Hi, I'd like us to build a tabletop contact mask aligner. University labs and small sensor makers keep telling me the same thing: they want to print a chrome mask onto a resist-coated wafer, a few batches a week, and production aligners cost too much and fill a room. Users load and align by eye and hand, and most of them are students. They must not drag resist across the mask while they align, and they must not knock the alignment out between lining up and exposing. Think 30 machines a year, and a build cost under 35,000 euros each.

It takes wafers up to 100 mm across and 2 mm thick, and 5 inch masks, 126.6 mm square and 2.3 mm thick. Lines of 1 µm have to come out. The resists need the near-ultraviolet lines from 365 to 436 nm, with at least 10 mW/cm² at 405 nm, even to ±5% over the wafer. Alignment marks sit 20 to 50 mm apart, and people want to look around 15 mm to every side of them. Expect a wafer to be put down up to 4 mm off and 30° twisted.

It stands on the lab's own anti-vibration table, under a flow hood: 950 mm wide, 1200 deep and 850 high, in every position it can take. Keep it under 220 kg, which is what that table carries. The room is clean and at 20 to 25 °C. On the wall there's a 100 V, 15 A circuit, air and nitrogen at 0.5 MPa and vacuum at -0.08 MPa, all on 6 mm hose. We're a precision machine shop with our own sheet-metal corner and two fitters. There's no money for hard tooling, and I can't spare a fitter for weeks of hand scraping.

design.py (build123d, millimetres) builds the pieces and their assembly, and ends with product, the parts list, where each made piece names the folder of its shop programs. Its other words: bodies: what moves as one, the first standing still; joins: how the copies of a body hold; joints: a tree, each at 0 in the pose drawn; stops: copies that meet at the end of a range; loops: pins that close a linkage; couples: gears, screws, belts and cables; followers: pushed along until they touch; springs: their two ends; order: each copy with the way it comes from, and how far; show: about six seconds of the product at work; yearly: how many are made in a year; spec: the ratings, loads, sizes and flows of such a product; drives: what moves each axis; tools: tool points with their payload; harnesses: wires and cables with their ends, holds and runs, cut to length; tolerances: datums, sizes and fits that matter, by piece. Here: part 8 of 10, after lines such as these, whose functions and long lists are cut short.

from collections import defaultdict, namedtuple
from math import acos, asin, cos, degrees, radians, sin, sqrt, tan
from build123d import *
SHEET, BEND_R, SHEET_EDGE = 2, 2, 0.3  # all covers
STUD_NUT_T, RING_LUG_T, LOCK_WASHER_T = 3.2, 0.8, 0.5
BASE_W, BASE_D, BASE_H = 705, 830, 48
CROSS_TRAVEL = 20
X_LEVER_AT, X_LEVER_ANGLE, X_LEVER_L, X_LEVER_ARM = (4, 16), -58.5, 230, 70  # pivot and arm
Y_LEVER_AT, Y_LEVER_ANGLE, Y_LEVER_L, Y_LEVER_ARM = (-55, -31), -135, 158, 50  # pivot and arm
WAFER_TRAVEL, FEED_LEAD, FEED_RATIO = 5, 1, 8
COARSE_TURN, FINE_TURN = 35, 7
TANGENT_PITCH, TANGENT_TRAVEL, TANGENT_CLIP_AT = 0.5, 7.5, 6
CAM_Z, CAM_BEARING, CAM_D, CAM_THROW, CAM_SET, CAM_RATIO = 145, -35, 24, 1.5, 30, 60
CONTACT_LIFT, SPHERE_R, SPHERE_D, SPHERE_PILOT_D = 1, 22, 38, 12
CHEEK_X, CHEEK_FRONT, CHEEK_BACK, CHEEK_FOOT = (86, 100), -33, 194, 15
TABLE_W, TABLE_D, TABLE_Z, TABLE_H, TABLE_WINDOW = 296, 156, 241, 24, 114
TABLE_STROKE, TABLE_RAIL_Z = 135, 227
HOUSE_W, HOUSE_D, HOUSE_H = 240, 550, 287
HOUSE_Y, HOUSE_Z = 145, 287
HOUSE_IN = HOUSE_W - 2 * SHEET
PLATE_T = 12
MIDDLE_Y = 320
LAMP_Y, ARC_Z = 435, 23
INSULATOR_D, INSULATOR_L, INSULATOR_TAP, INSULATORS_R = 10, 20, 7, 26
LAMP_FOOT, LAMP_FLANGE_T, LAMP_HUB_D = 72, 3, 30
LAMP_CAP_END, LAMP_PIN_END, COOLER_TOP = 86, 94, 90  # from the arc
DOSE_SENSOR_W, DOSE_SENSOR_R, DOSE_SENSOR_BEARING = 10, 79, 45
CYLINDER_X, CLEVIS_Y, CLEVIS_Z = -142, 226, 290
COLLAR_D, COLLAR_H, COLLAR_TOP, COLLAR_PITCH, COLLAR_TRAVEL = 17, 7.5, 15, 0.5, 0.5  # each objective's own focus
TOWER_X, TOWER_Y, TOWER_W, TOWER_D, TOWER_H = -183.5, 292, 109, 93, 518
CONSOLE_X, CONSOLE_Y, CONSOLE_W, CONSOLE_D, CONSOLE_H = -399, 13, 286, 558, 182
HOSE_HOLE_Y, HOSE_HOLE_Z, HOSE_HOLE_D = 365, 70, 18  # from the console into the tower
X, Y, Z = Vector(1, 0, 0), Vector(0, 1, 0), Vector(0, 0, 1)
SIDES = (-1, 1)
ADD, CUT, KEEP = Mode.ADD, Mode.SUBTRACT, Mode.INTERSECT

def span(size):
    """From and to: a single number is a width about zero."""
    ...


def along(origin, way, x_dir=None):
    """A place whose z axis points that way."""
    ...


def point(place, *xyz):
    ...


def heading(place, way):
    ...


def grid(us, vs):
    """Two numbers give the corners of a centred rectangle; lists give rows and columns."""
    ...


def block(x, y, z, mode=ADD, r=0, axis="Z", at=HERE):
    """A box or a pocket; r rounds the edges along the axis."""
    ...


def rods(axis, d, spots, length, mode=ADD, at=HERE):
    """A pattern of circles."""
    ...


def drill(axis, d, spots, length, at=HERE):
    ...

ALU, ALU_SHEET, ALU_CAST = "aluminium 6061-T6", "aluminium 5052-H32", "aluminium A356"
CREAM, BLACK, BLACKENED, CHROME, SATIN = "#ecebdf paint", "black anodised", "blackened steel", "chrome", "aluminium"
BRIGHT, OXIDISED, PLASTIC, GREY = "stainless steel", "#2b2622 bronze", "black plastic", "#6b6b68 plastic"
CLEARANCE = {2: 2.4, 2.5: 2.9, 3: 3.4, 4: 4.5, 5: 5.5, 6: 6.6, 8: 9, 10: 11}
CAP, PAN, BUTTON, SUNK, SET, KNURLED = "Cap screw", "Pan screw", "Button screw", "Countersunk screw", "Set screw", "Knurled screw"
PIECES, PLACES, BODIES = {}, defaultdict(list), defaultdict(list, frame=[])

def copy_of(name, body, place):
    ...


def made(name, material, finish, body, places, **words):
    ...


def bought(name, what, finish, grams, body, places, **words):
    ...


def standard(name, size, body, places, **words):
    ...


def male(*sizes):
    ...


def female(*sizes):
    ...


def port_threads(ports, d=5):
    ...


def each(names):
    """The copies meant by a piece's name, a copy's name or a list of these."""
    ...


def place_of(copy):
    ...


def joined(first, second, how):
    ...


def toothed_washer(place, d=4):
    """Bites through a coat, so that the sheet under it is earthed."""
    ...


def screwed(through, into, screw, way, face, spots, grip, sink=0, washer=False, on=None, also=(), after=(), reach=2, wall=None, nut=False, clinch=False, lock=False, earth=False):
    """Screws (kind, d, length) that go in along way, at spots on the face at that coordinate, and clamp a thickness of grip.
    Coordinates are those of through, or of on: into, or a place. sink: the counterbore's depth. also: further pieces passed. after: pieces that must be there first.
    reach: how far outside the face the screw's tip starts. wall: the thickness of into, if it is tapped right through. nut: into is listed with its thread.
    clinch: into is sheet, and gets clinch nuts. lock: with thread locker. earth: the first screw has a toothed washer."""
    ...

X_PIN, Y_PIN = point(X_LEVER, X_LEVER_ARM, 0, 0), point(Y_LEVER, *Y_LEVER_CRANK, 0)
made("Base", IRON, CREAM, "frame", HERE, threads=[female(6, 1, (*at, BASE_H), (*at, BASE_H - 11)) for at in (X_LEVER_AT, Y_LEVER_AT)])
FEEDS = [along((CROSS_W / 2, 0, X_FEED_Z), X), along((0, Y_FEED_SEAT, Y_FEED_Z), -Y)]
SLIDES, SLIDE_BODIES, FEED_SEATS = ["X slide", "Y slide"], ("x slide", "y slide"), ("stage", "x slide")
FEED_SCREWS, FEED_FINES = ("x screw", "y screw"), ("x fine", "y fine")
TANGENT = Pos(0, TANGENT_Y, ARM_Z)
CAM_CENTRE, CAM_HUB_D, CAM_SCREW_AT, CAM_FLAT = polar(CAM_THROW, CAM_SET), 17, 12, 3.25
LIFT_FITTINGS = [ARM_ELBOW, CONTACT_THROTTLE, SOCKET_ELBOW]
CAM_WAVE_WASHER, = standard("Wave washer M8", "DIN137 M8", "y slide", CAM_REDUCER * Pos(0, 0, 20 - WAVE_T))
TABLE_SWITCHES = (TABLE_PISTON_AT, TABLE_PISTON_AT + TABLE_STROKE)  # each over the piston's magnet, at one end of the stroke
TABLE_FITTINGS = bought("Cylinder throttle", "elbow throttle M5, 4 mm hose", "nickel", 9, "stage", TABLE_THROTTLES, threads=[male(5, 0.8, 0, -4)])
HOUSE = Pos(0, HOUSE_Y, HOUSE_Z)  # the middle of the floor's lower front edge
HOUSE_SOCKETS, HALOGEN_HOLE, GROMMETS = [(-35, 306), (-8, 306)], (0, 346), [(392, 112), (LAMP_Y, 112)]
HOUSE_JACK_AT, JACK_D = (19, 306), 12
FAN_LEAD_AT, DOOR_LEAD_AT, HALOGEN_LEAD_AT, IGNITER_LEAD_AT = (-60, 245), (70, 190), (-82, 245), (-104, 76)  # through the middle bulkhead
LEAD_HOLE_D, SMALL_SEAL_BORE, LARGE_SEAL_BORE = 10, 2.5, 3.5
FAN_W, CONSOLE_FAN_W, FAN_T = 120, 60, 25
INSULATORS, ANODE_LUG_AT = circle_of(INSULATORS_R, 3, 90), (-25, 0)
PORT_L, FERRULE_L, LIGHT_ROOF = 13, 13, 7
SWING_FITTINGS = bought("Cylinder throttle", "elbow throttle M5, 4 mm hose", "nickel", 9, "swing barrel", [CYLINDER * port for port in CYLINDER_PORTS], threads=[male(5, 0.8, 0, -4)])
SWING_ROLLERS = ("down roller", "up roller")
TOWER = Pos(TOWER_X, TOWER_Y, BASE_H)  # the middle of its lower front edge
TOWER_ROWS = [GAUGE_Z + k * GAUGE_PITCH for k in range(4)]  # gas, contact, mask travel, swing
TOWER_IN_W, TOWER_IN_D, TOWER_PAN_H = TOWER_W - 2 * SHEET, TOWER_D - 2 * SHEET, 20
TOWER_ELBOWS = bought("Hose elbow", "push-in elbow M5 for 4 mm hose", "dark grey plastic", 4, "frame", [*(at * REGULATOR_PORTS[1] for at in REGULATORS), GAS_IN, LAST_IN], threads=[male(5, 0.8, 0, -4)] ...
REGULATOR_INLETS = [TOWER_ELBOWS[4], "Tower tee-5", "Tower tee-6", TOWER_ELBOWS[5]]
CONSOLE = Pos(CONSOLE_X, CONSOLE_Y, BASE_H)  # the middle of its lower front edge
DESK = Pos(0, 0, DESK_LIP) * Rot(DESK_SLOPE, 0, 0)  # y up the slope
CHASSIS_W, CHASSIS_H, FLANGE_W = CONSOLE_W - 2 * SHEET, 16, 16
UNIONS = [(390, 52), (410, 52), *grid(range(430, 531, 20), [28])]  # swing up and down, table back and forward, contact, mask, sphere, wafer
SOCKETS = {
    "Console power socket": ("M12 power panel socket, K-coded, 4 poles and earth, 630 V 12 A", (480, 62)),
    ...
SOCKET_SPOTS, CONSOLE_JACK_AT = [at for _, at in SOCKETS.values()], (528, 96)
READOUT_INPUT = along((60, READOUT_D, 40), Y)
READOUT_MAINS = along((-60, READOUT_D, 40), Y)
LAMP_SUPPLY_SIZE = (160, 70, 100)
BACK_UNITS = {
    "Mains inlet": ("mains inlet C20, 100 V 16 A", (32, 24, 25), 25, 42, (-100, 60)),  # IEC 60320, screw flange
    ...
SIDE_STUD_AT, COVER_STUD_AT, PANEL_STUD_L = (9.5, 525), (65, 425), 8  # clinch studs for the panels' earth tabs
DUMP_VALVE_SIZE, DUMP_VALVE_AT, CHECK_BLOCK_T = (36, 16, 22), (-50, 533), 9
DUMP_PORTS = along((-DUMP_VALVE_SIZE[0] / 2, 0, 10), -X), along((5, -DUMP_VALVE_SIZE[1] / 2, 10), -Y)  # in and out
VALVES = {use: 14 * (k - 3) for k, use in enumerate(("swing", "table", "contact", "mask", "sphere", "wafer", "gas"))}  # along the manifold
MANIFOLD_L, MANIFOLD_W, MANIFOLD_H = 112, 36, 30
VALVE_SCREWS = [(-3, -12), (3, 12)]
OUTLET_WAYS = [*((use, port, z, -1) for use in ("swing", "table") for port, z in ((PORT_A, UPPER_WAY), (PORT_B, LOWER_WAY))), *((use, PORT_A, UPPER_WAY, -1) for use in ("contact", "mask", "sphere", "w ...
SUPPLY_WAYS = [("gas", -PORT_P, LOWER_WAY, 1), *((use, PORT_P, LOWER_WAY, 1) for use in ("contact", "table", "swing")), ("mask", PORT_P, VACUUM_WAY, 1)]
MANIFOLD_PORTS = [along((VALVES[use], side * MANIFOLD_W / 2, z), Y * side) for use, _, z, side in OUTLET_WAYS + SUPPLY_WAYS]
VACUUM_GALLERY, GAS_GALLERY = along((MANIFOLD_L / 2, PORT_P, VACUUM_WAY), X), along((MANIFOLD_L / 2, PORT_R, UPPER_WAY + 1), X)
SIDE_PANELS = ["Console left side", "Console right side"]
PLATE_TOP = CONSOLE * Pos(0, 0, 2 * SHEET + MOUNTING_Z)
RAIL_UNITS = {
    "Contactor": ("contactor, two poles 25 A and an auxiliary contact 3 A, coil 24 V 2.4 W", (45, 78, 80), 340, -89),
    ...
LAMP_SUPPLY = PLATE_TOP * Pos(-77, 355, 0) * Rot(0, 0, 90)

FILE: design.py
# On each stud one toothed washer bites through the chassis's coat, and a second locks the nut on the lug.
STUD_WASHERS = [toothed_washer(at * along((0, 0, -SHEET), -Z)) for at in PLACES["Earth stud"]]
STUD_NUTS = standard("Nut M4", "ISO4032 M4", "frame", [place_of(washer) * Pos(0, 0, LOCK_WASHER_T) for washer in STUD_WASHERS])
LUG_WASHERS = [toothed_washer(at * Pos(0, 0, STUD_NUT_T + RING_LUG_T)) for at in map(place_of, STUD_NUTS)]
EARTH_NUTS = standard("Nut M4", "ISO4032 M4", "frame", [place_of(washer) * Pos(0, 0, LOCK_WASHER_T) for washer in LUG_WASHERS])
EARTHED_PANELS = [*SIDE_PANELS, "Console cover"]
PANEL_STUDS = [*((side * (CONSOLE_W / 2 - SIDE_STUD_AT[0]), SIDE_STUD_AT[1], CONSOLE_H - SHEET) for side in SIDES), (*COVER_STUD_AT, CONSOLE_H)]
standard("Panel stud", f"STUD M4x{PANEL_STUD_L}", "frame", [CONSOLE * along(at, -Z, -X) for at in PANEL_STUDS])
joined("Panel stud", EARTHED_PANELS, "press")
PANEL_WASHERS = [toothed_washer(at * Pos(0, 0, SHEET)) for at in PLACES["Panel stud"]]
PANEL_TABS = [copy_of("Earth tab", "frame", place_of(washer) * Pos(0, 0, LOCK_WASHER_T)) for washer in PANEL_WASHERS]
TAB_NUTS = standard("Nut M4", "ISO4032 M4", "frame", [place_of(tab) * Pos(0, 0, RING_LUG_T) for tab in PANEL_TABS])

MANIFOLD = PLATE_TOP * Pos(35, 466, 0) * Rot(0, 0, 90)
made("Valve manifold", ALU, SATIN, "frame", MANIFOLD, threads=[*port_threads(MANIFOLD_PORTS), *port_threads([VACUUM_GALLERY], 6), *port_threads([GAS_GALLERY], 4)])
screwed("Valve manifold", "Mounting plate", (CAP, 4, 35), -Z, MANIFOLD_H, grid(MANIFOLD_L - 10, [-9]), MANIFOLD_H, clinch=True)
bought("Check block", "double pilot check valve, sandwich plate with gasket, 0.7 MPa", SATIN, 8, "frame", MANIFOLD * Pos(VALVES["swing"], 0, MANIFOLD_H))
bought("Solenoid valve", "four-port solenoid valve 24 V 2 W with gasket and surge diode, for air and vacuum", "light grey plastic", 34, "frame",
       [MANIFOLD * Pos(x, 0, MANIFOLD_H + CHECK_BLOCK_T * (use == "swing")) * Rot(0, 0, 180 * (use == "gas")) for use, x in VALVES.items()])
screwed("Solenoid valve-1", "Valve manifold", (CAP, 2, 25), -Z, 12, VALVE_SCREWS, 12 + CHECK_BLOCK_T, also=["Check block"])
screwed(each("Solenoid valve")[1:], "Valve manifold", (CAP, 2, 16), -Z, 12, VALVE_SCREWS, 12)
bought("Dump valve", "three-port soft-start solenoid valve 24 V 2 W with surge diode, 0.7 MPa, push-in ports for 4 mm hose, vents when off", "light grey plastic", 45, "frame", PLATE_TOP * Pos(*DUMP_VALVE_AT, 0))
screwed("Dump valve", "Mounting plate", (PAN, 3, 6), -Z, 2, grid(DUMP_VALVE_SIZE[0] + 13, [0]), 2, clinch=True)
bought("Manifold fitting", "straight push-in fitting M5 for 4 mm hose", "nickel", 3, "frame", [MANIFOLD * port for port in MANIFOLD_PORTS], threads=[male(5, 0.8, 0, -4)])
standard("Vacuum plug", "ISO4026 M6x5", "frame", MANIFOLD * VACUUM_GALLERY)
GAS_PLUG, = standard("Set screw M4x5", "ISO4026 M4x5", "frame", MANIFOLD * GAS_GALLERY)
joined(["Vacuum plug", GAS_PLUG], "Valve manifold", "glue")
bought("Hose grommet", f"rubber grommet {HOSE_HOLE_D - 3} x {HOSE_HOLE_D}", "black rubber", 2, "frame",
       [along((x, HOSE_HOLE_Y, BASE_H + HOSE_HOLE_Z), X) for x in (CONSOLE_X + CHASSIS_W / 2, TOWER_X - TOWER_W / 2)], material="rubber EPDM")
joined("Hose grommet", ["Console right side", "Tower case"], "snap")


# ---------------------------------------------------------------- light guides, hoses and cables

TIE_MOUNT_W, TIE_MOUNT_H, CONDUIT_D, TWIN_D = 16, 4, 12.8, 2.6
CORE_COLOURS = ("white", "brown", "green", "yellow", "grey", "pink", "blue", "red")  # DIN 47100
HOUSE_TOP = HOUSE_Z + HOUSE_H
P_CLIP_D, P_CLIP_W, P_CLIP_T, P_CLIP_SCREW = 9, 9, 1, 9
GUIDE_SWAG = [[133, 107, 550], [139, 63, 516], [146, 18, 480], [148, -56, 421], [129, -95, 396], [99, -129, 377], [62, -140, 355], [18, -115, 330]]  # from the hood's corner to the microscope


def make_tie_mount():
    with BuildPart() as part:
        block(TIE_MOUNT_W, TIE_MOUNT_W, (0, TIE_MOUNT_H), r=1.5)
        block(4, TIE_MOUNT_W, (1, 2.6), CUT)
    return part.part


def make_p_clip(bore):
    """Its cushion closes round a lead that runs along x."""
    with BuildPart() as part:
        rods("X", P_CLIP_D, [(0, P_CLIP_D / 2)], P_CLIP_W)
        block(P_CLIP_W, (0, P_CLIP_SCREW + 4), (0, P_CLIP_T))
        drill("X", bore, [(0, P_CLIP_D / 2)], P_CLIP_W)
        drill("Z", CLEARANCE[3], [(0, P_CLIP_SCREW)], (0, P_CLIP_T))
    return part.part


def make_guide_mount():
    """Two light guides are tied to its post, one over the other."""
    with BuildPart() as part:
        block(12, (0, 14), (0, 2), r=1.5)
        block(7, (0, 2.5), (2, 2 * CONDUIT_D - 1))
    return part.part


def end_at(copy, by, mouth, out=Z):
    """A line's end, given in its piece's coordinates."""
    return {"on": copy, "by": by, "at": point(place_of(copy), *mouth), "out": heading(place_of(copy), out)}


def plugged(end, socket):
    """An end whose plug is a piece of its own."""
    return {**end, "drawn": end["on"], "on": socket}


def elbow_end(copy, side=1):
    return end_at(copy, "fitting", (17 * side, 0, 9), X * side)


def fitting_end(k):
    return end_at(f"Manifold fitting-{k}", "fitting", (0, 0, 14))


def inlet_end(k):
    return end_at(f"Inlet-{k}", "fitting", (0, 0, -16), -Z)


def rail_terminals(unit, side, x=0, pitch=8):
    """Screw terminals in the front (-1) or the back (1) of a unit on the rail."""
    _, d, h = RAIL_UNITS[unit][1]
    return {**end_at(f"{unit}-1", "ferrule", (x, side * d / 2, 0.4 * h), Y * side), "row": X, "pitch": pitch}


def on_shoulder(unit, by, side, x=0, **words):
    """Terminals or a header in the front or the back step of a unit on the rail."""
    _, d, h = RAIL_UNITS[unit][1]
    return {**end_at(f"{unit}-1", by, (x, side * 0.4 * d, 0.7 * h)), "row": X, **words}


def back_terminals(unit, by, x=0, down=0, pitch=10):
    return {**end_at(f"{unit}-1", by, (x, down, -BACK_UNITS[unit][1][2]), -Z), "row": X, "pitch": pitch}


def lamp_supply_terminals(end, y, z):
    return {**end_at("Lamp supply-1", "ferrule", (end * LAMP_SUPPLY_SIZE[0] / 2, y, z), X * end), "row": X, "pitch": 10}


def earth_ring(k, way):
    return {**end_at(f"Earth stud-{k}", "ring M4", (0, 0, -SHEET - LOCK_WASHER_T - STUD_NUT_T)), "out": way, "row": -Y}


def earth_spade(tab):
    return end_at(tab, "spade 6.3", (0, 6.6, 3))


def dump_end(k):
    return end_at("Dump valve-1", "fitting", DUMP_PORTS[k].position, heading(DUMP_PORTS[k], Z))


def console_cups(socket):
    return end_at(f"{socket}-1", "solder", (0, 0, -10), -Z)


def cable_plug(socket, by, **words):
    return {**end_at(*each(socket), by, (0, 0, 12)), **words}


def in_console(*xyz):
    return point(CONSOLE, *xyz)


def link(name, after, start, end, *way, wires=(), **cable):
    """A harness of one run: its length and the points on its way, then its wires (net, size, amps) pin to pin, or one cable."""
    harness = {"name": name, "after": after, "ends": {"start": start, "end": end}, "runs": [["start", *way, "end"]]}
    if wires:
        return {**harness, "wires": [[net, f"start.{k}", f"end.{k}", *rest] for k, (net, *rest) in enumerate(wires, 1)]}
    return {**harness, "cables": [{**(cable or hose("start", "end")), "from": "start", "to": "end"}]}


def control_wire(net):
    return "AWG22 " + ("blue" if net == "GND" else "red" if net.startswith("+") else "white")


def plug_wires(ref, first, count, end, amps):
    """Single wires from so many pins of a plug on the control board."""
    return [[net, f"{ref}.{first + k}", f"{end}.{k + 1}", control_wire(net), amps] for k, net in enumerate(CONTROL_PLUGS[ref][first - 1:][:count])]


def signal_cable(start, end, nets, amps, first=1, sheath="", **words):
    """A core for each net, from the pin first onward."""
    cores = [[net, str(first + k), str(k + 1), CORE_COLOURS[k], amps] for k, net in enumerate(nets)]
    return {"kind": f"grey {len(nets)}x0.14 {sheath}".strip() + " cable", "from": start, "to": end, "cores": cores, **words}


def plug_cable(ref, first, count, end, amps, **words):
    return signal_cable(ref, end, CONTROL_PLUGS[ref][first - 1:][:count], amps, first, **words)


def board_plug(ref, board="Control board-1", **words):
    return {"board": board, "ref": ref, **words}


def union_end(k):
    return end_at(f"Hose union-{k}", "fitting", (0, 0, 12))


def socket_pins(socket, x, y):
    """Neighbouring solder cups inside the lamp house."""
    return end_at(*each(socket), "solder", (x, y, -13), -Z)


def socket_pin(net):
    """A net's pin in the sockets of the lamp house's cables: the same at both ends."""
    return f"socket.{(POWER_PINS if net in POWER_PINS else CONTROL_PLUGS['J6']).index(net) + 1}"


def coax(start, end, kind="coax RG178", d=1.8):
    return {"kind": kind, "d": d, "from": start, "to": end, "amps": 0.001, "cores": [[net, str(k), str(k), colour, 0.001] for k, (net, colour) in enumerate(zip(CONTROL_PLUGS["J7"], ("white", "black")), 1)]}


def in_house(*xyz):
    """A point in the lamp house."""
    return point(HOUSE, *xyz)


def switch_cable(end, net, pins, colour, d=TWIN_D):
    return {"kind": f"{colour} 2x0.14 robot cable", "d": d, "from": "console", "to": end, "cores": [["+24V", pins[0], "1", "brown", 0.02], [net, pins[1], "2", "blue", 0.02]]}


def tie(name, above, aside=0, slope=0):
    """A cable tie through a mount, round a bundle whose centre lies so far above it and rises from it at that slope."""
    mount = each("Tie mount")[list(TIE_MOUNTS).index(name)]
    return {"tie": mount, "at": point(place_of(mount), 0, aside, TIE_MOUNT_H + above), "along": heading(place_of(mount), X + Z * slope)}


def sealed(copy):
    return {"by": copy, "at": point(place_of(copy), 0, 0, PLATE_T / 2), "along": Y}


def clipped(name):
    clip = P_CLIP_COPIES[name]
    return {"by": clip, "at": point(place_of(clip), 0, 0, P_CLIP_D / 2), "along": heading(place_of(clip), X)}


def guide_tie(k, tier):
    mount = f"Guide mount-{k}"
    return {"tie": mount, "at": point(place_of(mount), 0, -CONDUIT_D / 2, (tier - 0.5) * CONDUIT_D + 0.5), "along": X}


def mounts_on(*hosts):
    return [mount for mount, host in zip(each("Tie mount"), TIE_HOSTS) if host in hosts]


def hose(start, end):
    return {"kind": "black PU hose 4x2.5", "d": 4, "from": start, "to": end}


def light_guide(name, lamp, scope, holds, *via):
    return {"name": name, "holds": holds, "runs": [{"via": ["lamp", *via, "scope"], "cover": "conduit 9"}],
            "ends": {"lamp": plugged(end_at(f"Lamp ferrule-{lamp}", "mould", (0, 0, FERRULE_L)), f"Light flange-{lamp}"),
                     "scope": plugged(end_at(f"Scope ferrule-{scope}", "mould", (0, 0, FERRULE_L)), f"Guide socket-{scope}")},
            "cables": [{"kind": "black fibre", "d": 3, "from": "lamp", "to": "scope"}]}


RIGHT_SIDE = [[CONSOLE * along((CONSOLE_W / 2, y, z), X) for y, z in spots] for spots in (UNIONS, SOCKET_SPOTS, [CONSOLE_JACK_AT])]
bought("Hose union", "push-in bulkhead union for 4 mm hose", "nickel", 12, "frame", RIGHT_SIDE[0], threads=[male(12, 1, 0, -14)])
UNION_NUTS = bought("Panel nut M12", "panel nut M12 x 1", "nickel", 1.5, "frame", [at * Pos(0, 0, -SHEET - 3) for at in RIGHT_SIDE[0] + RIGHT_SIDE[2]], threads=[female(12, 1, 0, 3)])
for (name, (what, _)), at in zip(SOCKETS.items(), RIGHT_SIDE[1]):
    bought(name, f"{what}, M16 thread", "nickel", 20, "frame", at, threads=[male(16, 1.5, 0, -10)])
bought("Socket nut", "lock nut M16 x 1.5", "nickel", 2.5, "frame", [at * Pos(0, 0, -SHEET - 3) for at in RIGHT_SIDE[1]], threads=[female(16, 1.5, 0, 3)])
for name, (what, _), at in zip(("House power socket", "House socket"), SOCKETS.values(), HOUSE_SOCKETS):
    bought(name, f"{what.replace('socket', 'plug')}, M16 thread", "nickel", 20, "frame", HOUSE * along((*at, 0), -Z), threads=[male(16, 1.5, 0, -13)])
CONSOLE_JACK, HOUSE_JACK = bought("Dose jack", f"insulated BNC bulkhead jack, M{JACK_D} thread", "nickel", 13, "frame", [*RIGHT_SIDE[2], HOUSE * along((*HOUSE_JACK_AT, 0), -Z)],
                                  threads=[male(JACK_D, 1, 0, -13)])
# In the heat and the ultraviolet of the lamp's chamber the leads lie in screwed metal clips: size, the piece that takes the screw, and place
P_CLIPS = {
    "anode": ("Small", "House floor", along((-80, LAMP_Y + 8, PLATE_T), Z, -X)),
    "igniter wall": ("Large", "Hood", along((-HOUSE_IN / 2, 355, 98), X, Y + Z * 0.4)),
    "halogen roof": ("Large", "Illuminator body", along((-34, 350, HOUSE_H - SHEET), -Z, X)),
    "fan roof": ("Small", "Illuminator body", along((-62, 372, HOUSE_H - SHEET), -Z, Y)),
}
P_CLIP_COPIES = {}
for size, bore in (("Small", SMALL_SEAL_BORE), ("Large", LARGE_SEAL_BORE)):
    bought(f"{size} P-clip", f"stainless P-clip with a silicone-glass cushion, for {bore} mm", BRIGHT, 2, "frame", [])
for name, (size, host, at) in P_CLIPS.items():
    P_CLIP_COPIES[name] = copy_of(f"{size} P-clip", "frame", HOUSE * at)
    passed = ["Hood"] * (host == "Illuminator body")
    screwed(P_CLIP_COPIES[name], host, (PAN, 3, 8 if passed else 6), -Z, P_CLIP_T, [(0, P_CLIP_SCREW)], P_CLIP_T + SHEET * len(passed), also=passed, clinch=host == "Hood")
# Each tie mount: the piece that carries it, its body, and its place; z points away from the piece, x along the bundle.
MIDDLE_FACE = HOUSE_Y + MIDDLE_Y
TIE_MOUNTS = {
    **{name: ("Hood", "frame", along((side * HOUSE_W / 2, HOUSE_Y + 21, HOUSE_TOP - 15), X * side, -Y - Z * fall)) for name, side, fall in zip(("left corner", "right corner"), SIDES, (1.4, 0.8))},
    "switches": ("Hood", "frame", HOUSE * along((-HOUSE_W / 2, 105, 35), -X, Z - Y * 0.6)),
    "dose": ("Front bulkhead", "frame", HOUSE * along((-84, PLATE_T, 45), Y, Z)),
    **{name: ("Middle bulkhead", "frame", along((x, MIDDLE_FACE, z), -Y, Z)) for name, x, z in (("wall low", HOUSE_SOCKETS[1][0], 345), ("wall high", FAN_LEAD_AT[0], 470))},
    "swing hose": ("House floor", "frame", along((-78, CLEVIS_Y + 4, HOUSE_Z), -Z, Y)),  # keeps the hose above the mask table until it is past its reach
    "tower": ("Tower back", "frame", along((-150, TOWER_Y + TOWER_D, 125), Y, -X)),
    "bracket": ("Left bracket", "stage", along((-CHEEK_X[0], 140, 175), X, Y - Z * 0.3)),
    "base near": ("Base", "frame", along((-58, 410, BASE_H), Z, Y - X * 0.6)),
    "base far": ("Base", "frame", along((-150, 483, BASE_H), Z, -X)),
    "probe": ("Left bracket", "stage", along((-CHEEK_X[0], 125, 152), X, Y)),
    "probe base": ("Base", "frame", along((-100, 395, BASE_H), Z, Y - X * 0.4)),
    "probe side": ("Console right side", "frame", CONSOLE * along((CONSOLE_W / 2, 470, 150), X, Z + Y * 0.5)),
    "sensors near": ("Base", "frame", along((-10, 545, BASE_H), Z, -X)),
    "sensors far": ("Base", "frame", along((-105, 550, BASE_H), Z, -X)),
    **{name: ("Middle bulkhead", "frame", HOUSE * along((x, MIDDLE_Y, z), -Y, way))
       for name, x, z, way in (("door low", 25, 70, Z + X), ("door high", 85, 150, Z), ("halogen low", -45, 70, Z), ("halogen high", HALOGEN_LEAD_AT[0], 195, Z), ("igniter low", -68, 48, Z - X * 1.5))},
    **{name: ("House floor", "frame", HOUSE * along((x, y, PLATE_T), Z, way)) for name, x, y, way in (("floor front", -85, 85, Y), ("floor back", -28, 210, Y))},
    **{f"mains {k}": ("Console left side", "frame", CONSOLE * along((-CHASSIS_W / 2, y, z), X, Y + Z * 0.3)) for k, (y, z) in enumerate(((400, 125), (285, 92), (170, 62)), 1)},
    **{f"signal {k}": ("Console right side", "frame", CONSOLE * along((CHASSIS_W / 2, y, 108), -X, Y)) for k, y in enumerate((385, 460), 1)},
    **{f"feed {k}": ("Lamp supply", "frame", LAMP_SUPPLY * along((x, -LAMP_SUPPLY_SIZE[1] / 2, 85), -Y)) for k, x in enumerate((-45, 60), 1)},
    **{f"riser {k}": ("Tower case", "frame", TOWER * along((-TOWER_IN_W / 2, HOSE_HOLE_Y - TOWER_Y, z + 20), X, Z)) for k, z in enumerate(TOWER_ROWS[:3], 1)},
    "feed 3": ("Console chassis", "frame", CONSOLE * along((55, CONSOLE_D - SHEET, 118), -Y)),
    "mains 4": ("Mounting plate", "frame", PLATE_TOP * Pos(-66, 118, 0)),
    "hoses": ("Mounting plate", "frame", PLATE_TOP * along((-8, 380, 0), Z, X - Y)),
    "desk": ("Control supply", "frame", place_of("Control supply-1") * along((17, 0, RAIL_UNITS["Control supply"][1][2]), Z, Y)),
}
TIE_HOSTS, TIE_BODIES, TIE_PLACES = map(list, zip(*TIE_MOUNTS.values()))
bought("Tie mount", f"self-adhesive cable tie mount {TIE_MOUNT_W} mm", "white plastic", 0.8, TIE_BODIES, TIE_PLACES, material="PA6")
joined("Tie mount", TIE_HOSTS, "glue")
bought("Guide mount", "self-adhesive stand-off cable tie mount 25 mm", "white plastic", 0.8, "frame", [Pos(x, 244, HOUSE_TOP) for x in (-35, -7)], material="PA6")
joined("Guide mount", "Hood", "glue")
STAGE_HOSES = {"back": "nose", "forward": "tail", "contact": "quill", "mask": "table", "sphere": "socket", "wafer": "arm"}
CONSOLE_OPEN, TOWER_OPEN = "@right side", "@tower"
EARTH_WIRE, TOWER_USES = [("PE", "2 mm2 green-yellow 600 V")], [use for use, *_ in SUPPLY_WAYS[:4]]
CONTROL_PLUGS = {
    "J1": ["+24V_IN", "GND", "LIGHT_ON", "GND", "DIM_A", "DIM_B", "+24V_STANDBY", "+24V", "LAMP_SAFE", "GND", "+24V", "GND"],
    "J3": ["+24V_STANDBY", "HOLD", "RUN", "DIM_A", "DIM_B"],
    "J4": [net for use in VALVES for net in (f"{use.upper()}_VALVE", "GND")],
    "J5": [net for signal in ("TABLE_FORWARD", "TABLE_BACK", "SCOPE_DOWN", "SCOPE_UP") for net in ("+24V", signal)],
    "J6": ["SHUTTER", "GND", "RUN", "HOUSE_SAFE", "+24V_STANDBY", "GND", "HOUSE_SAFE", "LAMP_SAFE"],
    "J7": ["PHOTO", "GND"],
    "J8": ["AIR_VALVE", "GND", "+24V_STANDBY", "GND"],
    "J9": ["LAMP_ON", "GND", "LAMP_LIT"],
}
POWER_PINS = ["LAMP+", "LAMP-", "HALOGEN+", "HALOGEN-", "PE"]
POWER_CORES = [("brown", 8.5), ("blue", 8.5), ("black", 4.2), ("grey", 4.2), ("green-yellow", 0)]

# Mains, 100 V 15 A: inlet, breaker, contactor, lamp supply (60 V 8.5 A); behind the 3.15 A fuse the control supply (24 V 2.5 A), the halogen supply (12 V 4.2 A) and the readout.
# The green key draws the contactor in through the red key, the door switch, the thermostat and the lamp fan's alarm contact, which opens when the fan slows;
# its auxiliary contact holds it and feeds the 24 V of the controller, valves and shutter. That alone lights nothing and moves nothing.
# The mercury lamp is started from the touch panel, by the lamp supply's remote input, and reports that it burns. The controller's battery clock holds a new start off for 10 minutes after it last burned.
# The dump valve (83 mA) has an output of its own: a stop vents all three cylinders' supply, and the check block under the swing's valve holds the microscope where it is.
# The air comes back, by a soft start, only when the operator asks for it, and after the swing's and the table's valves are set to what their switches report.
# The fans of the lamp house (24 V 0.17 A) and the console (83 mA) run whenever the breaker is on, so that they go on cooling after a stop.
# The controller's first header serves the key board, its second the control board: eight valves (83 mA each), shutter (0.33 A), both lamps' supplies, four switches and the dose pulses.
# The console's sockets take the lamp cable (mercury lamp through its igniter, halogen lamp, earth), the control cable (shutter, fan, interlock), the dose sensor's own coax, whose screen is grounded,
# the table's two reed switches and the swing's two micro switches. The controller feeds the touch panel (5 V 0.22 A), the readout the length gauge (5 V 0.1 A).
# Air, through the dump valve, and nitrogen go at 0.5 MPa from the console's left side to the tower's regulators and gauges, and on to the valves; vacuum at -0.08 MPa goes straight to them.
# The swing and table cylinders and the lift piston take air; the mask, the sphere's lock and the wafer take vacuum; nitrogen for hard contact comes up the wafer's line.
HARNESSES = [
    light_guide("Left light guide", 2, 1, {"first": guide_tie(2, 2), "second": guide_tie(1, 2), "corner": tie("left corner", CONDUIT_D / 2, 11, 0.15)},
                349, [130, 477, 616], [152, 443, 610], [143, 388, 600], [102, 315, 593], [45, 252, 593], "first", 28, "second", 140, [-95, 208, 590], "corner", 555, *([-x, y, z] for x, y, z in GUIDE_SWAG)),
    light_guide("Right light guide", 1, 2, {"first": guide_tie(1, 1), "second": guide_tie(2, 1), "corner": tie("right corner", CONDUIT_D / 2, -11, 0.15)},
                330, [-124, 474, 615], [-137, 445, 608], [-146, 370, 594], [-136, 300, 585], [-95, 250, 582], "first", 28, "second", 172, [90, 200, 585], "corner", 523, *GUIDE_SWAG),
    {"name": "Swing air and switches",
     "ends": {"rear": elbow_end(SWING_FITTINGS[0]), "front": elbow_end(SWING_FITTINGS[1]), "up": union_end(1), "down": union_end(2),
              "console": cable_plug("Swing socket", "M12 4", keyed="B-coded"), **{name: end_at(f"Swing switch-{k}", "lead", (0, 8, 5), Y) for k, name in enumerate(("lowered", "raised"), 1)}},
     "holds": {"floor": tie("swing hose", 2), "wall": tie("switches", 3.8), "join": {"at": [-110, 292, 235], "along": Y + X * 0.3 - Z}, "split": tie("tower", 4.6)},
     "runs": [["rear", 72, [-100, 208, 278], "floor"], ["front", 155, "wall"], ["floor", 92, "join"], {"via": ["join", 185, [-98, 335, 175], [-112, 385, 130], "split"], "cover": "ties"},
              ["split", 105, "up"], ["split", 110, "down"], ["split", 105, "console"],
              ["lowered", 108, "wall"], ["raised", 152, "wall"], ["wall", 100, "join"]],
     "cables": [hose("up", "rear"), hose("down", "front"), switch_cable("lowered", "SCOPE_DOWN", "12", "grey", 3.5), switch_cable("raised", "SCOPE_UP", "34", "black", 3.5)]},
    {"name": "Stage air",
     "ends": {**{name: union_end(k) for k, name in enumerate(STAGE_HOSES, 3)},
              "nose": elbow_end(TABLE_FITTINGS[0]), "tail": elbow_end(TABLE_FITTINGS[1]), "arm": elbow_end(LIFT_FITTINGS[0]), "table": elbow_end("Mask elbow-1"),
              **{name: plugged(elbow_end(LIFT_FITTINGS[k]), f"Lift nipple-{k}") for k, name in enumerate(("quill", "socket"), 1)}},
     "holds": {"split": tie("base far", 5.9), "fork": tie("base near", 5.9), "stage": tie("bracket", 4.2)},
     "runs": [*([name, 125 if name == "wafer" else 110, "split"] for name in STAGE_HOSES), {"via": ["split", 130, "fork"], "cover": "ties"},
              ["fork", 340, [-48, 330, 85], [-15, 285, 130], [60, 290, 210], "nose"], ["fork", 280, [-42, 375, 90], [-25, 405, 190], "tail"],
              ["fork", 458, [-45, 320, 70], [-20, 190, 115], [0, 105, 180], "table"], {"via": ["fork", 345, [-50, 330, 70], [-64, 230, 125], "stage"], "cover": "ties"},
              ["stage", 285, [-75, 70, 170], [-73, -14, 140], [-52, -70, 143], "arm"], ["stage", 230, [-35, 95, 125], "quill"], ["stage", 235, [5, 100, 185], "socket"]],
     "cables": [hose(*ends) for ends in STAGE_HOSES.items()]},
    {"name": "Table sensors",
     "ends": {"console": cable_plug("Table socket", "M12 4", keyed="A-coded"), **{name: end_at(f"Table sensor-{k}", "lead", (12, 0, 11)) for k, name in enumerate(("forward", "back"), 1)}},
     "holds": {**{name: {"tie": "Table cylinder-1", "at": point(place_of("Table cylinder-1"), r, 0, z), "along": Y} for name, r, z in (("barrel", 9.8, 105), ("tail", 11.2, 195))},
               "near": tie("sensors near", 2.2), "far": tie("sensors far", 2.2)},
     "runs": [["forward", 61, "barrel", 93, point(place_of("Table cylinder-1"), 17, 0, TABLE_SWITCHES[1]), "tail"], ["back", 15, "tail"],
              {"via": ["tail", 335, [70, 475, 235], [75, 520, 150], [45, 542, 70], "near", 95, "far", 125, "console"], "cover": "ties"}],
     "cables": [switch_cable("forward", "TABLE_FORWARD", "12", "black"), switch_cable("back", "TABLE_BACK", "34", "black")]},
    {"name": "Probe cable",
     "ends": {"probe": end_at("Probe-1", "mould", (0, 6, -38), Y), "readout": {**end_at("Readout-1", "D-sub 15", point(READOUT_INPUT, 0, 0, 1), Y), "row": X}},
     "holds": {"stage": tie("probe", 1.9), "base": tie("probe base", 1.9), "side": tie("probe side", 1.9)},
     "runs": [["probe", 265, "stage", 324, [-92, 260, 85], "base", 255, [-190, 440, 95], "side", 200, [-285, 545, 268], "readout"]],
     "cables": [{"kind": "8x0.05 screened robot cable", "d": 3.7, "from": "probe", "to": "readout", "amps": 0.1}]},
    {"name": "Lamp cable",
     "ends": {"console": cable_plug("Console power socket", "M12 power"), "house": cable_plug("House power socket", "M12 power")},
     "runs": [["console", 250, [-85, 460, 125], "house"]],
     "cables": [{"kind": "5x1.5 cable", "d": 8, "from": "console", "to": "house", "cores": [[net, str(k), str(k), *core] for k, (net, core) in enumerate(zip(POWER_PINS, POWER_CORES), 1)]}]},
    {"name": "Lamp house control cable",
     "ends": {"console": cable_plug("Console socket", "M12 8"), "house": cable_plug("House socket", "M12 8")},
     "runs": [["console", 305, [-60, 480, 115], "house"]],
     "cables": [signal_cable("console", "house", CONTROL_PLUGS["J6"], 0.33, kind="8x0.25 cable", d=6.5)]},
    {"name": "Dose link",
     "ends": {"console": cable_plug(CONSOLE_JACK, "BNC"), "house": cable_plug(HOUSE_JACK, "BNC")},
     "runs": [["console", 330, [-45, 505, 145], "house"]],
     "cables": [coax("console", "house", "coax RG174", 2.8)]},
    {"name": "Shutter leads", "after": "@shutter",
     "ends": {"socket": socket_pins("House socket", 3, 0), "shutter": end_at("Shutter solenoid-1", "lead", (0, 18, -12), Y)},
     "runs": [["socket", 145, "shutter"]],
     "cables": [signal_cable("socket", "shutter", CONTROL_PLUGS["J6"][:2], 0.33, sheath="PTFE", d=TWIN_D)]},
    {"name": "Fan leads", "after": "@hood",
     "ends": {"socket": socket_pins("House socket", -3, 0), "fan": end_at("Fan-1", "lead", (-FAN_W / 2 + 12, -FAN_W / 2, 5), -Y)},
     "holds": {"low": tie("wall low", 1.4), "high": tie("wall high", 1.4), "seal": sealed("Small lead seal-1"), "roof": clipped("fan roof")},
     "runs": [["socket", 50, "low", 145, "high", 90, "seal", 55, "roof", 44, "fan"]],
     "cables": [signal_cable("socket", "fan", CONTROL_PLUGS["J6"][4:], 0.17, first=5, sheath="PTFE", d=TWIN_D)]},
    {"name": "Interlock leads", "after": "@shutter",
     "ends": {"socket": socket_pins("House socket", 0, -3), "door": end_at("Door switch-1", "solder", (0, 8, 5), Y), "heat": end_at("Thermostat-1", "solder", (0, 0, 12))},
     "holds": {"low": tie("door low", 1.2), "high": tie("door high", 1.2), "seal": sealed("Small lead seal-2"), "fork": {"at": in_house(DOOR_LEAD_AT[0], 350, 210), "along": Y + Z * 0.5}},
     "runs": [["socket", 70, "low", 110, "high", 65, "seal", 27, "fork", 50, "door"], ["fork", 80, in_house(60, 375, 235), "heat"]],
     "wires": [["RUN", socket_pin("RUN"), "door.1", "AWG24 PTFE red", 0.1], ["DOOR_SHUT", "door.2", "heat.1", "AWG24 PTFE orange", 0.1], ["HOUSE_SAFE", "heat.2", socket_pin("HOUSE_SAFE"), "AWG24 PTFE yellow", 0.1]]},
    {"name": "Dose cable", "after": "@shutter",
     "ends": {"socket": socket_pins(HOUSE_JACK, 0, 0), "sensor": end_at("Dose sensor-1", "lead", (0, -DOSE_SENSOR_W / 2, 6), -Y)},
     "holds": {"wall": tie("dose", 1), "front": tie("floor front", 1), "back": tie("floor back", 1)},
     "runs": [["sensor", 55, "wall", 85, "front", 143, "back", 140, in_house(10, 280, 45), "socket"]],
     "cables": [coax("sensor", "socket")]},
    {"name": "Igniter leads", "after": "@hood",
     "ends": {"socket": socket_pins("House power socket", -3.5, 0), "igniter": end_at("Igniter-1", "screw", (-26, 30, 22), Y)},
     "holds": {"low": tie("igniter low", 2.1), "seal": sealed("Large lead seal-2"), "wall": clipped("igniter wall")},
     "runs": [["socket", 52, "low", 65, "seal", 34, "wall", 92, *(in_house(x, *GROMMETS[0]) for x in (-110, -128)), "igniter"]],
     "wires": [["LAMP+", socket_pin("LAMP+"), "igniter.1", "AWG16 PTFE red", 8.5], ["LAMP-", socket_pin("LAMP-"), "igniter.2", "AWG16 PTFE black", 8.5]]},
    {"name": "Lamp leads", "after": "@hood",
     "ends": {"igniter": end_at("Igniter-1", "screw", (17, 30, 22), Y), "anode": {**end_at("Lamp holder-1", "ring M4", (*ANODE_LUG_AT, INSULATOR_L + LAMP_FLANGE_T), Y - X * 0.3), "row": Z, "after": "Lamp holder-1"},
              "cathode": {**end_at("Lamp cooler-1", "ring M5", (0, 0, COOLER_TOP), -X), "row": Z}},
     "holds": {"fork": {"at": in_house(-108, *GROMMETS[1]), "along": X}, "floor": clipped("anode")},
     "runs": [["igniter", 53, in_house(-128, *GROMMETS[1]), "fork", 101, "cathode"],
              ["fork", 138, in_house(-92, LAMP_Y + 12, 102), in_house(-106, LAMP_Y + 18, 76), "floor", 105, in_house(-44, LAMP_Y + 18, 8), in_house(-35, LAMP_Y + 30, -20), "anode"]],
     "wires": [["ANODE", "igniter.1", "anode.1", "AWG16 PTFE red", 8.5], ["CATHODE", "igniter.2", "cathode.1", "AWG16 PTFE white", 8.5]]},  # ignition wire for 5 kV
    {"name": "Halogen leads", "after": "@hood",
     "ends": {"socket": socket_pins("House power socket", 3.5, 0), "bulb": end_at("Halogen lamp-1", "lead", (0, 12, 20))},
     "holds": {"low": tie("halogen low", 1.7), "high": tie("halogen high", 1.7), "seal": sealed("Large lead seal-1"), "roof": clipped("halogen roof")},
     "runs": [["socket", 65, "low", 140, "high", 75, "seal", 70, "roof", 86, *(in_house(*HALOGEN_HOLE, HOUSE_H + z) for z in (0, 18)), "bulb"]],
     "wires": [["HALOGEN+", socket_pin("HALOGEN+"), "bulb.1", "AWG18 PTFE white", 4.2], ["HALOGEN-", socket_pin("HALOGEN-"), "bulb.2", "AWG18 PTFE blue", 4.2]]},
    {"name": "Lamp house earth", "after": "@shutter",
     "ends": {"socket": socket_pins("House power socket", 0, 4), "floor": earth_spade("Earth tab-1")},
     "runs": [["socket", 65, "floor"]],
     "wires": [["PE", socket_pin("PE"), "floor.1", "1.5 mm2 silicone green-yellow"]]},  # toothed washers carry it on: to the well, and by the back bulkhead to panel, hood, side box and chimney

    link("Inlet leads", CONSOLE_OPEN, back_terminals("Mains inlet", "spade 6.3", -5), back_terminals("Breaker", "ferrule", down=18, pitch=16), 80,
         wires=[("L_IN", "2 mm2 black 600 V", 9), ("N_IN", "2 mm2 white 600 V", 9)]),
    link("Inlet earth", CONSOLE_OPEN, back_terminals("Mains inlet", "spade 6.3", 10), earth_ring(1, -X), 85, wires=EARTH_WIRE),
    link("Outlet earth", CONSOLE_OPEN, back_terminals("Readout outlet", "spade 6.3", 10), earth_ring(2, -X), 85, wires=EARTH_WIRE),
    link("Lamp supply earth", CONSOLE_OPEN, lamp_supply_terminals(1, -20, 55), earth_ring(3, -X), 140, wires=EARTH_WIRE),
    *(link(f"{panel} earth", CONSOLE_OPEN, earth_ring(k, way), earth_spade(tab), length, wires=EARTH_WIRE)
      for panel, tab, (k, way, length) in zip(EARTHED_PANELS, PANEL_TABS, ((5, Z, 75), (6, Z, 68), (7, -Z, 200)))),
    {"name": "Mains", "after": CONSOLE_OPEN,
     "ends": {"breaker": back_terminals("Breaker", "ferrule", down=-18, pitch=16), "fuse": {**end_at("Fuse holder-1", "solder", (0, 0, -30), -Z), "row": X, "pitch": 8},
              "outlet": back_terminals("Readout outlet", "spade 6.3", -5), "contactor": rail_terminals("Contactor", -1, pitch=12),
              "halogen": rail_terminals("Halogen supply", -1), "control": rail_terminals("Control supply", -1)},
     "holds": {"branch": {"at": in_console(-62, 492, 152), "along": -X}, "fork": {"at": in_console(-108, 462, 144), "along": -Y - X * 0.6}, "front": {"at": in_console(-108, 120, 55), "along": X},
               **{f"tie {k}": tie(f"mains {k}", 3.2 if k < 4 else 2) for k in (1, 2, 3, 4)}},
     "runs": [["outlet", 85, "branch", 60, "fork"], ["fuse", 45, "branch"], ["breaker", 50, "fork", 75, "tie 1", 125, "tie 2", 125, "tie 3", 60, "front", 55, "tie 4", 125, "control"],
              ["front", 35, "contactor"], ["tie 4", 50, "halogen"]],
     "wires": [["L", "breaker.1", "contactor.1", "2 mm2 black 600 V", 7], ["N", "breaker.2", "contactor.2", "2 mm2 white 600 V", 9], ["L", "breaker.1", "fuse.1", "2 mm2 black 600 V", 2],
               *(["L_FUSED", *ends, "0.75 mm2 black 600 V", 1.6] for ends in (("fuse.2", "outlet.1"), ("fuse.2", "halogen.1"), ("halogen.1", "control.1"))),
               *(["N", *ends, "0.75 mm2 white 600 V", 1.6] for ends in (("breaker.2", "outlet.2"), ("contactor.2", "halogen.2"), ("halogen.2", "control.2")))]},
    link("Lamp supply leads", CONSOLE_OPEN, rail_terminals("Contactor", 1, pitch=12), lamp_supply_terminals(-1, 8, 52), 42,
         wires=[("L_LAMP", "2 mm2 black 600 V", 7), ("N_LAMP", "2 mm2 white 600 V", 7)]),
    {"name": "Lamp feeds", "after": CONSOLE_OPEN,
     "ends": {"lamp": lamp_supply_terminals(1, -12, 85), "halogen": rail_terminals("Halogen supply", 1), "earth": earth_ring(4, X), "socket": console_cups("Console power socket")},
     "holds": {"join": {"at": in_console(-30, 490, 108), "along": Y + X * 0.7}, **{f"tie {k}": tie(f"feed {k}", 2 if k < 3 else 3.8) for k in (1, 2, 3)}},
     "runs": [["halogen", 100, "tie 1", 110, "tie 2", 78, "join", 110, "tie 3", 135, in_console(85, 500, 85), "socket"], ["lamp", 65, "join"], ["earth", 42, "tie 3"]],
     "wires": [["LAMP+", "lamp.1", socket_pin("LAMP+"), "1.5 mm2 red 600 V", 8.5], ["LAMP-", "lamp.2", socket_pin("LAMP-"), "1.5 mm2 black 600 V", 8.5], ["PE", "earth.1", socket_pin("PE"), "1.5 mm2 green-yellow 600 V"],
               ["HALOGEN+", "halogen.1", socket_pin("HALOGEN+"), "0.75 mm2 white", 4.2], ["HALOGEN-", "halogen.2", socket_pin("HALOGEN-"), "0.75 mm2 blue", 4.2]]},

    {"name": "Supply leads", "after": CONSOLE_OPEN,
     "ends": {"J1": board_plug("J1"), "control": on_shoulder("Control supply", "ferrule", 1, pitch=5), "halogen": on_shoulder("Halogen supply", "ferrule", 1, 10, pitch=4),
              "contactor": on_shoulder("Contactor", "ferrule", 1, pitch=8), "controller": {**end_at("Controller-1", "JST XH 2", (-18, 14, 70)), "row": X}},
     "holds": {"fork": {"at": in_console(10, 266, 85), "along": Z - Y}},
     "runs": [["J1", 40, "fork", 50, "control"], ["fork", 65, "halogen"], ["fork", 130, "contactor"], ["fork", 95, "controller"]],
     "wires": [*plug_wires("J1", 1, 2, "control", 1.8), *plug_wires("J1", 7, 4, "contactor", 1.5), *plug_wires("J1", 11, 2, "controller", 0.3)],
     "cables": [plug_cable("J1", 3, 4, "halogen", 0.01)]},
    {"name": "Valve leads", "after": CONSOLE_OPEN,
     "ends": {"J4": board_plug("J4"), **{use: end_at(f"Solenoid valve-{k}", "lead", (0, 36, 22)) for k, use in enumerate(VALVES, 1)},
              "J8": board_plug("J8"), "dump": end_at("Dump valve-1", "lead", (12, -4, DUMP_VALVE_SIZE[2])), "fan": end_at("Console fan-1", "lead", (-CONSOLE_FAN_W / 2, -18, 5), -X)},
     "holds": {name: {"at": in_console(2, y, 94), "along": Y} for name, y in (("first", 398), ("second", 450))},
     "runs": [{"via": ["J4", 95, "first", 55, "second"], "cover": "ties"}, *(["first" if k < 4 else "second", length, use] for k, (use, length) in enumerate(zip(VALVES, (36, 55, 70, 85, 45, 60, 110)))),
              ["J8", 110, "first"], ["second", 120, "dump"], ["second", 105, "fan"]],
     "cables": [plug_cable(ref, 2 * k + 1, 2, use, 0.083, d=TWIN_D) for ref, uses in (("J4", VALVES), ("J8", ("dump", "fan"))) for k, use in enumerate(uses)]},
    {"name": "Socket leads", "after": CONSOLE_OPEN,
     "ends": {"J5": board_plug("J5"), "J6": board_plug("J6"), "J7": board_plug("J7"), "house": {**console_cups("Console socket"), "row": Z, "pitch": 1.6},
              "dose": socket_pins(CONSOLE_JACK, 0, 0), "table": console_cups("Table socket"), "swing": console_cups("Swing socket")},
     "holds": {"first": tie("signal 1", 4.4), "second": tie("signal 2", 3.8)},
     "runs": [["J5", 145, "first", 80, "second", 110, "table"], ["J6", 120, "first"], ["J7", 105, "first"], ["first", 90, "swing"], ["second", 102, "house"], ["second", 85, "dose"]],
     "cables": [plug_cable("J5", 1, 4, "table", 0.01), plug_cable("J5", 5, 4, "swing", 0.01), plug_cable("J6", 1, 8, "house", 0.33), coax("J7", "dose")]},
    link("Lamp remote lead", CONSOLE_OPEN, board_plug("J9"), {**end_at("Lamp supply-1", "JST XH 3", (-20, -LAMP_SUPPLY_SIZE[1] / 2, 62), -Y), "row": Y}, 72, **signal_cable("start", "end", CONTROL_PLUGS["J9"], 0.01)),
    link("Controller ribbon", CONSOLE_OPEN, on_shoulder("Controller", "IDC 34", 1, exit=Y), board_plug("J2", exit=-Y), 60, kind="ribbon 34-way", amps=0.6),
    link("Key ribbon", CONSOLE_OPEN, on_shoulder("Controller", "IDC 34", -1, exit=-Y), board_plug("J1", "Key board-1", exit=heading(DESK, Y)), 95, kind="ribbon 34-way", amps=0.15),
    {**link("Desk leads", CONSOLE_OPEN, board_plug("J3"), board_plug("J2", "Key board-1"), 120, "tie", 145, **signal_cable("start", "end", CONTROL_PLUGS["J3"], 0.1)), "holds": {"tie": tie("desk", 2.1)}},
    link("Dimmer leads", "Key board-1", board_plug("J3", "Key board-1"), end_at("Dimmer-1", "solder", (0, -12, -10), -Y), 105, **signal_cable("start", "end", CONTROL_PLUGS["J3"][3:], 0.001, d=TWIN_D)),
    link("Touch panel cable", CONSOLE_OPEN, {**end_at("Controller-1", "RJ45", (16, 10, 70)), "row": X}, {**end_at("Touch panel-1", "RJ45", (68.25, 23, -20), X), "row": heading(DESK, Y)}, 140,
         kind="8x0.08 screened cable", d=4, amps=0.22),
    link("Readout cord", "Readout-1", {**end_at("Readout outlet-1", "C13", (0, 0, 3)), "row": X}, {**end_at("Readout-1", "C13", point(READOUT_MAINS, 0, 0, 1), Y), "row": X}, 230,
         kind="black 3x0.75 cable", d=5.7, amps=0.3),

    *(link(f"Outlet hose {k}", CONSOLE_OPEN, fitting_end(k), end_at(f"Hose union-{k}", "fitting", (0, 0, -14), -Z), length) for k, length in enumerate((80, 72, 66, 66, 70, 72, 75, 80), 1)),
    link("Vacuum hose", CONSOLE_OPEN, inlet_end(1), fitting_end(len(MANIFOLD_PORTS)), 138, in_console(-45, 462, 42)),
    link("Air hose", CONSOLE_OPEN, inlet_end(3), dump_end(0), 66),
    *(link(f"Gauge hose {k}", TOWER_OPEN, elbow_end(TOWER_ELBOWS[k - 1]), elbow_end(f"Tower tee-{k}", -1), 35) for k in (1, 2, 3, 4)),
    link("Lower air link", TOWER_OPEN, elbow_end(REGULATOR_INLETS[1], -1), elbow_end(REGULATOR_INLETS[2]), 80),
    link("Upper air link", TOWER_OPEN, elbow_end(REGULATOR_INLETS[2], -1), elbow_end(REGULATOR_INLETS[3]), 80),
    {"name": "Tower hoses", "after": TOWER_OPEN,
     "ends": {"air": dump_end(1), "nitrogen": inlet_end(2), "nitrogen in": elbow_end(REGULATOR_INLETS[0]), "air in": elbow_end(REGULATOR_INLETS[1]),
              **{use: fitting_end(len(OUTLET_WAYS) + k) for k, use in enumerate(TOWER_USES, 1)}, **{f"{use} gauge": elbow_end(f"Tower tee-{k}") for k, use in enumerate(TOWER_USES, 1)}},
     "holds": {"plate": tie("hoses", 5.9), "fork": {"at": point(TOWER, -42, HOSE_HOLE_Y - TOWER_Y, HOSE_HOLE_Z + 2), "along": X + Z * 0.4},
               **{f"riser {k}": tie(f"riser {k}", above) for k, above in enumerate((4.8, 3.4, 2), 1)}},
     "runs": [["air", 158, in_console(-36, 450, 27), "plate"], ["nitrogen", 185, in_console(-55, 468, 27), in_console(-36, 425, 27), "plate"], ["gas", 150, in_console(-22, 470, 26), "plate"],
              ["contact", 90, "plate"], ["table", 76, "plate"], ["swing", 58, "plate"],
              {"via": ["plate", 200, in_console(50, 358, 45), place_of("Hose grommet-1").position, "fork"], "cover": "ties"},
              ["fork", 60, "nitrogen in"], ["fork", 50, "gas gauge"], ["fork", 80, "riser 1", 115, "riser 2", 115, "riser 3", 90, "swing gauge"],
              ["riser 1", 95, "air in"], ["riser 1", 90, "contact gauge"], ["riser 2", 90, "table gauge"]],
     "cables": [hose("air", "air in"), hose("nitrogen", "nitrogen in"), *(hose(f"{use} gauge", use) for use in TOWER_USES)]},
]


# ---------------------------------------------------------------- motion


def joint(name, kind, on, moves, at, axis, limits=None, **words):
    return {"name": name, "type": kind, "on": on, "moves": moves, "at": at, "axis": axis, **({"range": span(limits)} if limits else {}), **words}


def about(copy, way=Z):
    """The origin of a copy, and one of its axes."""
    return place_of(copy).position, heading(place_of(copy), way)


def stop(name, at, *between):
    return {"joint": name, "at": at, "between": between}


def follower(name, toward, *between):
    return {"joint": name, "between": between, "toward": toward}


def lead_screw(slide, knob, lead, nut, screw):
    return {"follows": slide, "drive": knob, "ratio": -lead / 360, "between": [nut, screw]}


def knob_range(travel, lead):
    return [-360 * end / lead for end in span(travel)]


def coil(copy, spring, first, second):
    return {"copy": copy, "from": [first, place_of(copy).position], "to": [second, point(place_of(copy), 0, 0, spring.fitted_length)]}


def drive(name, by, rated, peak, speed, brake=False):
    return {"joint": name, "by": each(by), "rated": rated, "peak": peak, "speed": speed, "brake": brake}


X_LEVER_RANGE = [-degrees(acos((X_PIN.X - X_LEVER_AT[0] + side * CROSS_TRAVEL) / X_LEVER_ARM)) - X_LEVER_ANGLE for side in SIDES]
Y_LEVER_SWING, TANGENT_TURNS = 2 * degrees(asin(CROSS_TRAVEL / Y_LEVER_ARM)), 360 * TANGENT_TRAVEL / TANGENT_PITCH
HEIGHT_RANGE = [side * CAM_THROW - CAM_CENTRE[1] for side in SIDES]
COLLAR_TURN = 360 * COLLAR_TRAVEL / COLLAR_PITCH
ROLLERS = list(zip(("door roller", *SWING_ROLLERS), each("Switch roller"), ("frame", "swing barrel", "swing barrel"), ("Lamp door-1", "Dog bar-1", "Dog bar-1")))
WAFER_AXES, DOOR_SWING, LATCH_TURN = ("wafer x", "wafer y"), 180, 90

JOINTS = [
    joint("cross x", "slide", "frame", "cross slide", *about("Cross plate-1", X), 2 * CROSS_TRAVEL),
    joint("cross y", "slide", "cross slide", "stage", *about("Top plate-1", Y), 2 * CROSS_TRAVEL),
    joint("x lever", "hinge", "frame", "x lever", *about("X lever-1"), X_LEVER_RANGE, holds_by=["Lever washer-3", "X lever-1"]),
    joint("y lever", "hinge", "frame", "y lever", *about("Y lever-1"), Y_LEVER_SWING, holds_by=["Lever washer-4", "Y lever-1"]),
    *(joint(name, "slide", seat, body, feed.position, way, 2 * WAFER_TRAVEL) for name, seat, body, feed, way in zip(WAFER_AXES, FEED_SEATS, SLIDE_BODIES, FEEDS, (X, Y))),
    *(joint(body, "hinge", seat, body, feed.position, way, knob_range(2 * WAFER_TRAVEL, FEED_LEAD)) for body, seat, feed, way in zip(FEED_SCREWS, FEED_SEATS, FEEDS, (X, Y))),
    *(joint(body, "hinge", seat, body, feed.position, way) for body, seat, feed, way in zip(FEED_FINES, FEED_SEATS, FEEDS, (X, Y))),
    joint("tangent screw", "screw", "y slide", "tangent screw", TANGENT.position, X, 2 * TANGENT_TURNS, pitch=TANGENT_PITCH),
    joint("tangent lock", "screw", "tangent screw", "tangent lock", TANGENT.position, X, (0, TANGENT_TURNS), pitch=TANGENT_PITCH),
    joint("fine turn", "hinge", "y slide", "sleeve", *about("Rotation sleeve-1"), 2 * FINE_TURN),
    joint("plunger", "slide", "y slide", "plunger", *about("Plunger-1"), 2 * TANGENT_TRAVEL + 0.2),
    joint("coarse turn", "hinge", "sleeve", "ring", *about("Rotation ring-1"), 2 * COARSE_TURN, holds_by=["Skirt seal-1", "Rotation sleeve-1"]),
    joint("height knob", "hinge", "y slide", "cam", *about("Cam shaft-1"), holds_by=[CAM_WAVE_WASHER, "Cam shaft-1"]),
    joint("cam roller", "hinge", "cam", "cam roller", *about("Cam bearing outer-1")),
    joint("height fine", "hinge", "y slide", "height fine", *about("Height fine knob-1")),
    joint("height", "slide", "ring", "quill", *about("Quill-1"), HEIGHT_RANGE),
    joint("contact", "slide", "quill", "piston", *about("Lift piston-1"), (0, CONTACT_LIFT)),
    joint("levelling", "ball", "piston", "chuck", *about("Levelling sphere-1"), (-1, 1), holds_by="load"),
    joint("probe", "slide", "ring", "probe plunger", *about("Probe plunger-1"), (-4, 4)),
    joint("mask table", "slide", "stage", "table", *about("Mask table-1", Y), (0, TABLE_STROKE)),
    joint("mask holder", "slide", "table", "holder", *about("Mask holder-1", -Y), (0, TABLE_D), comes_out=True, holds_by=["Detent ball-1", "Mask holder-1"]),
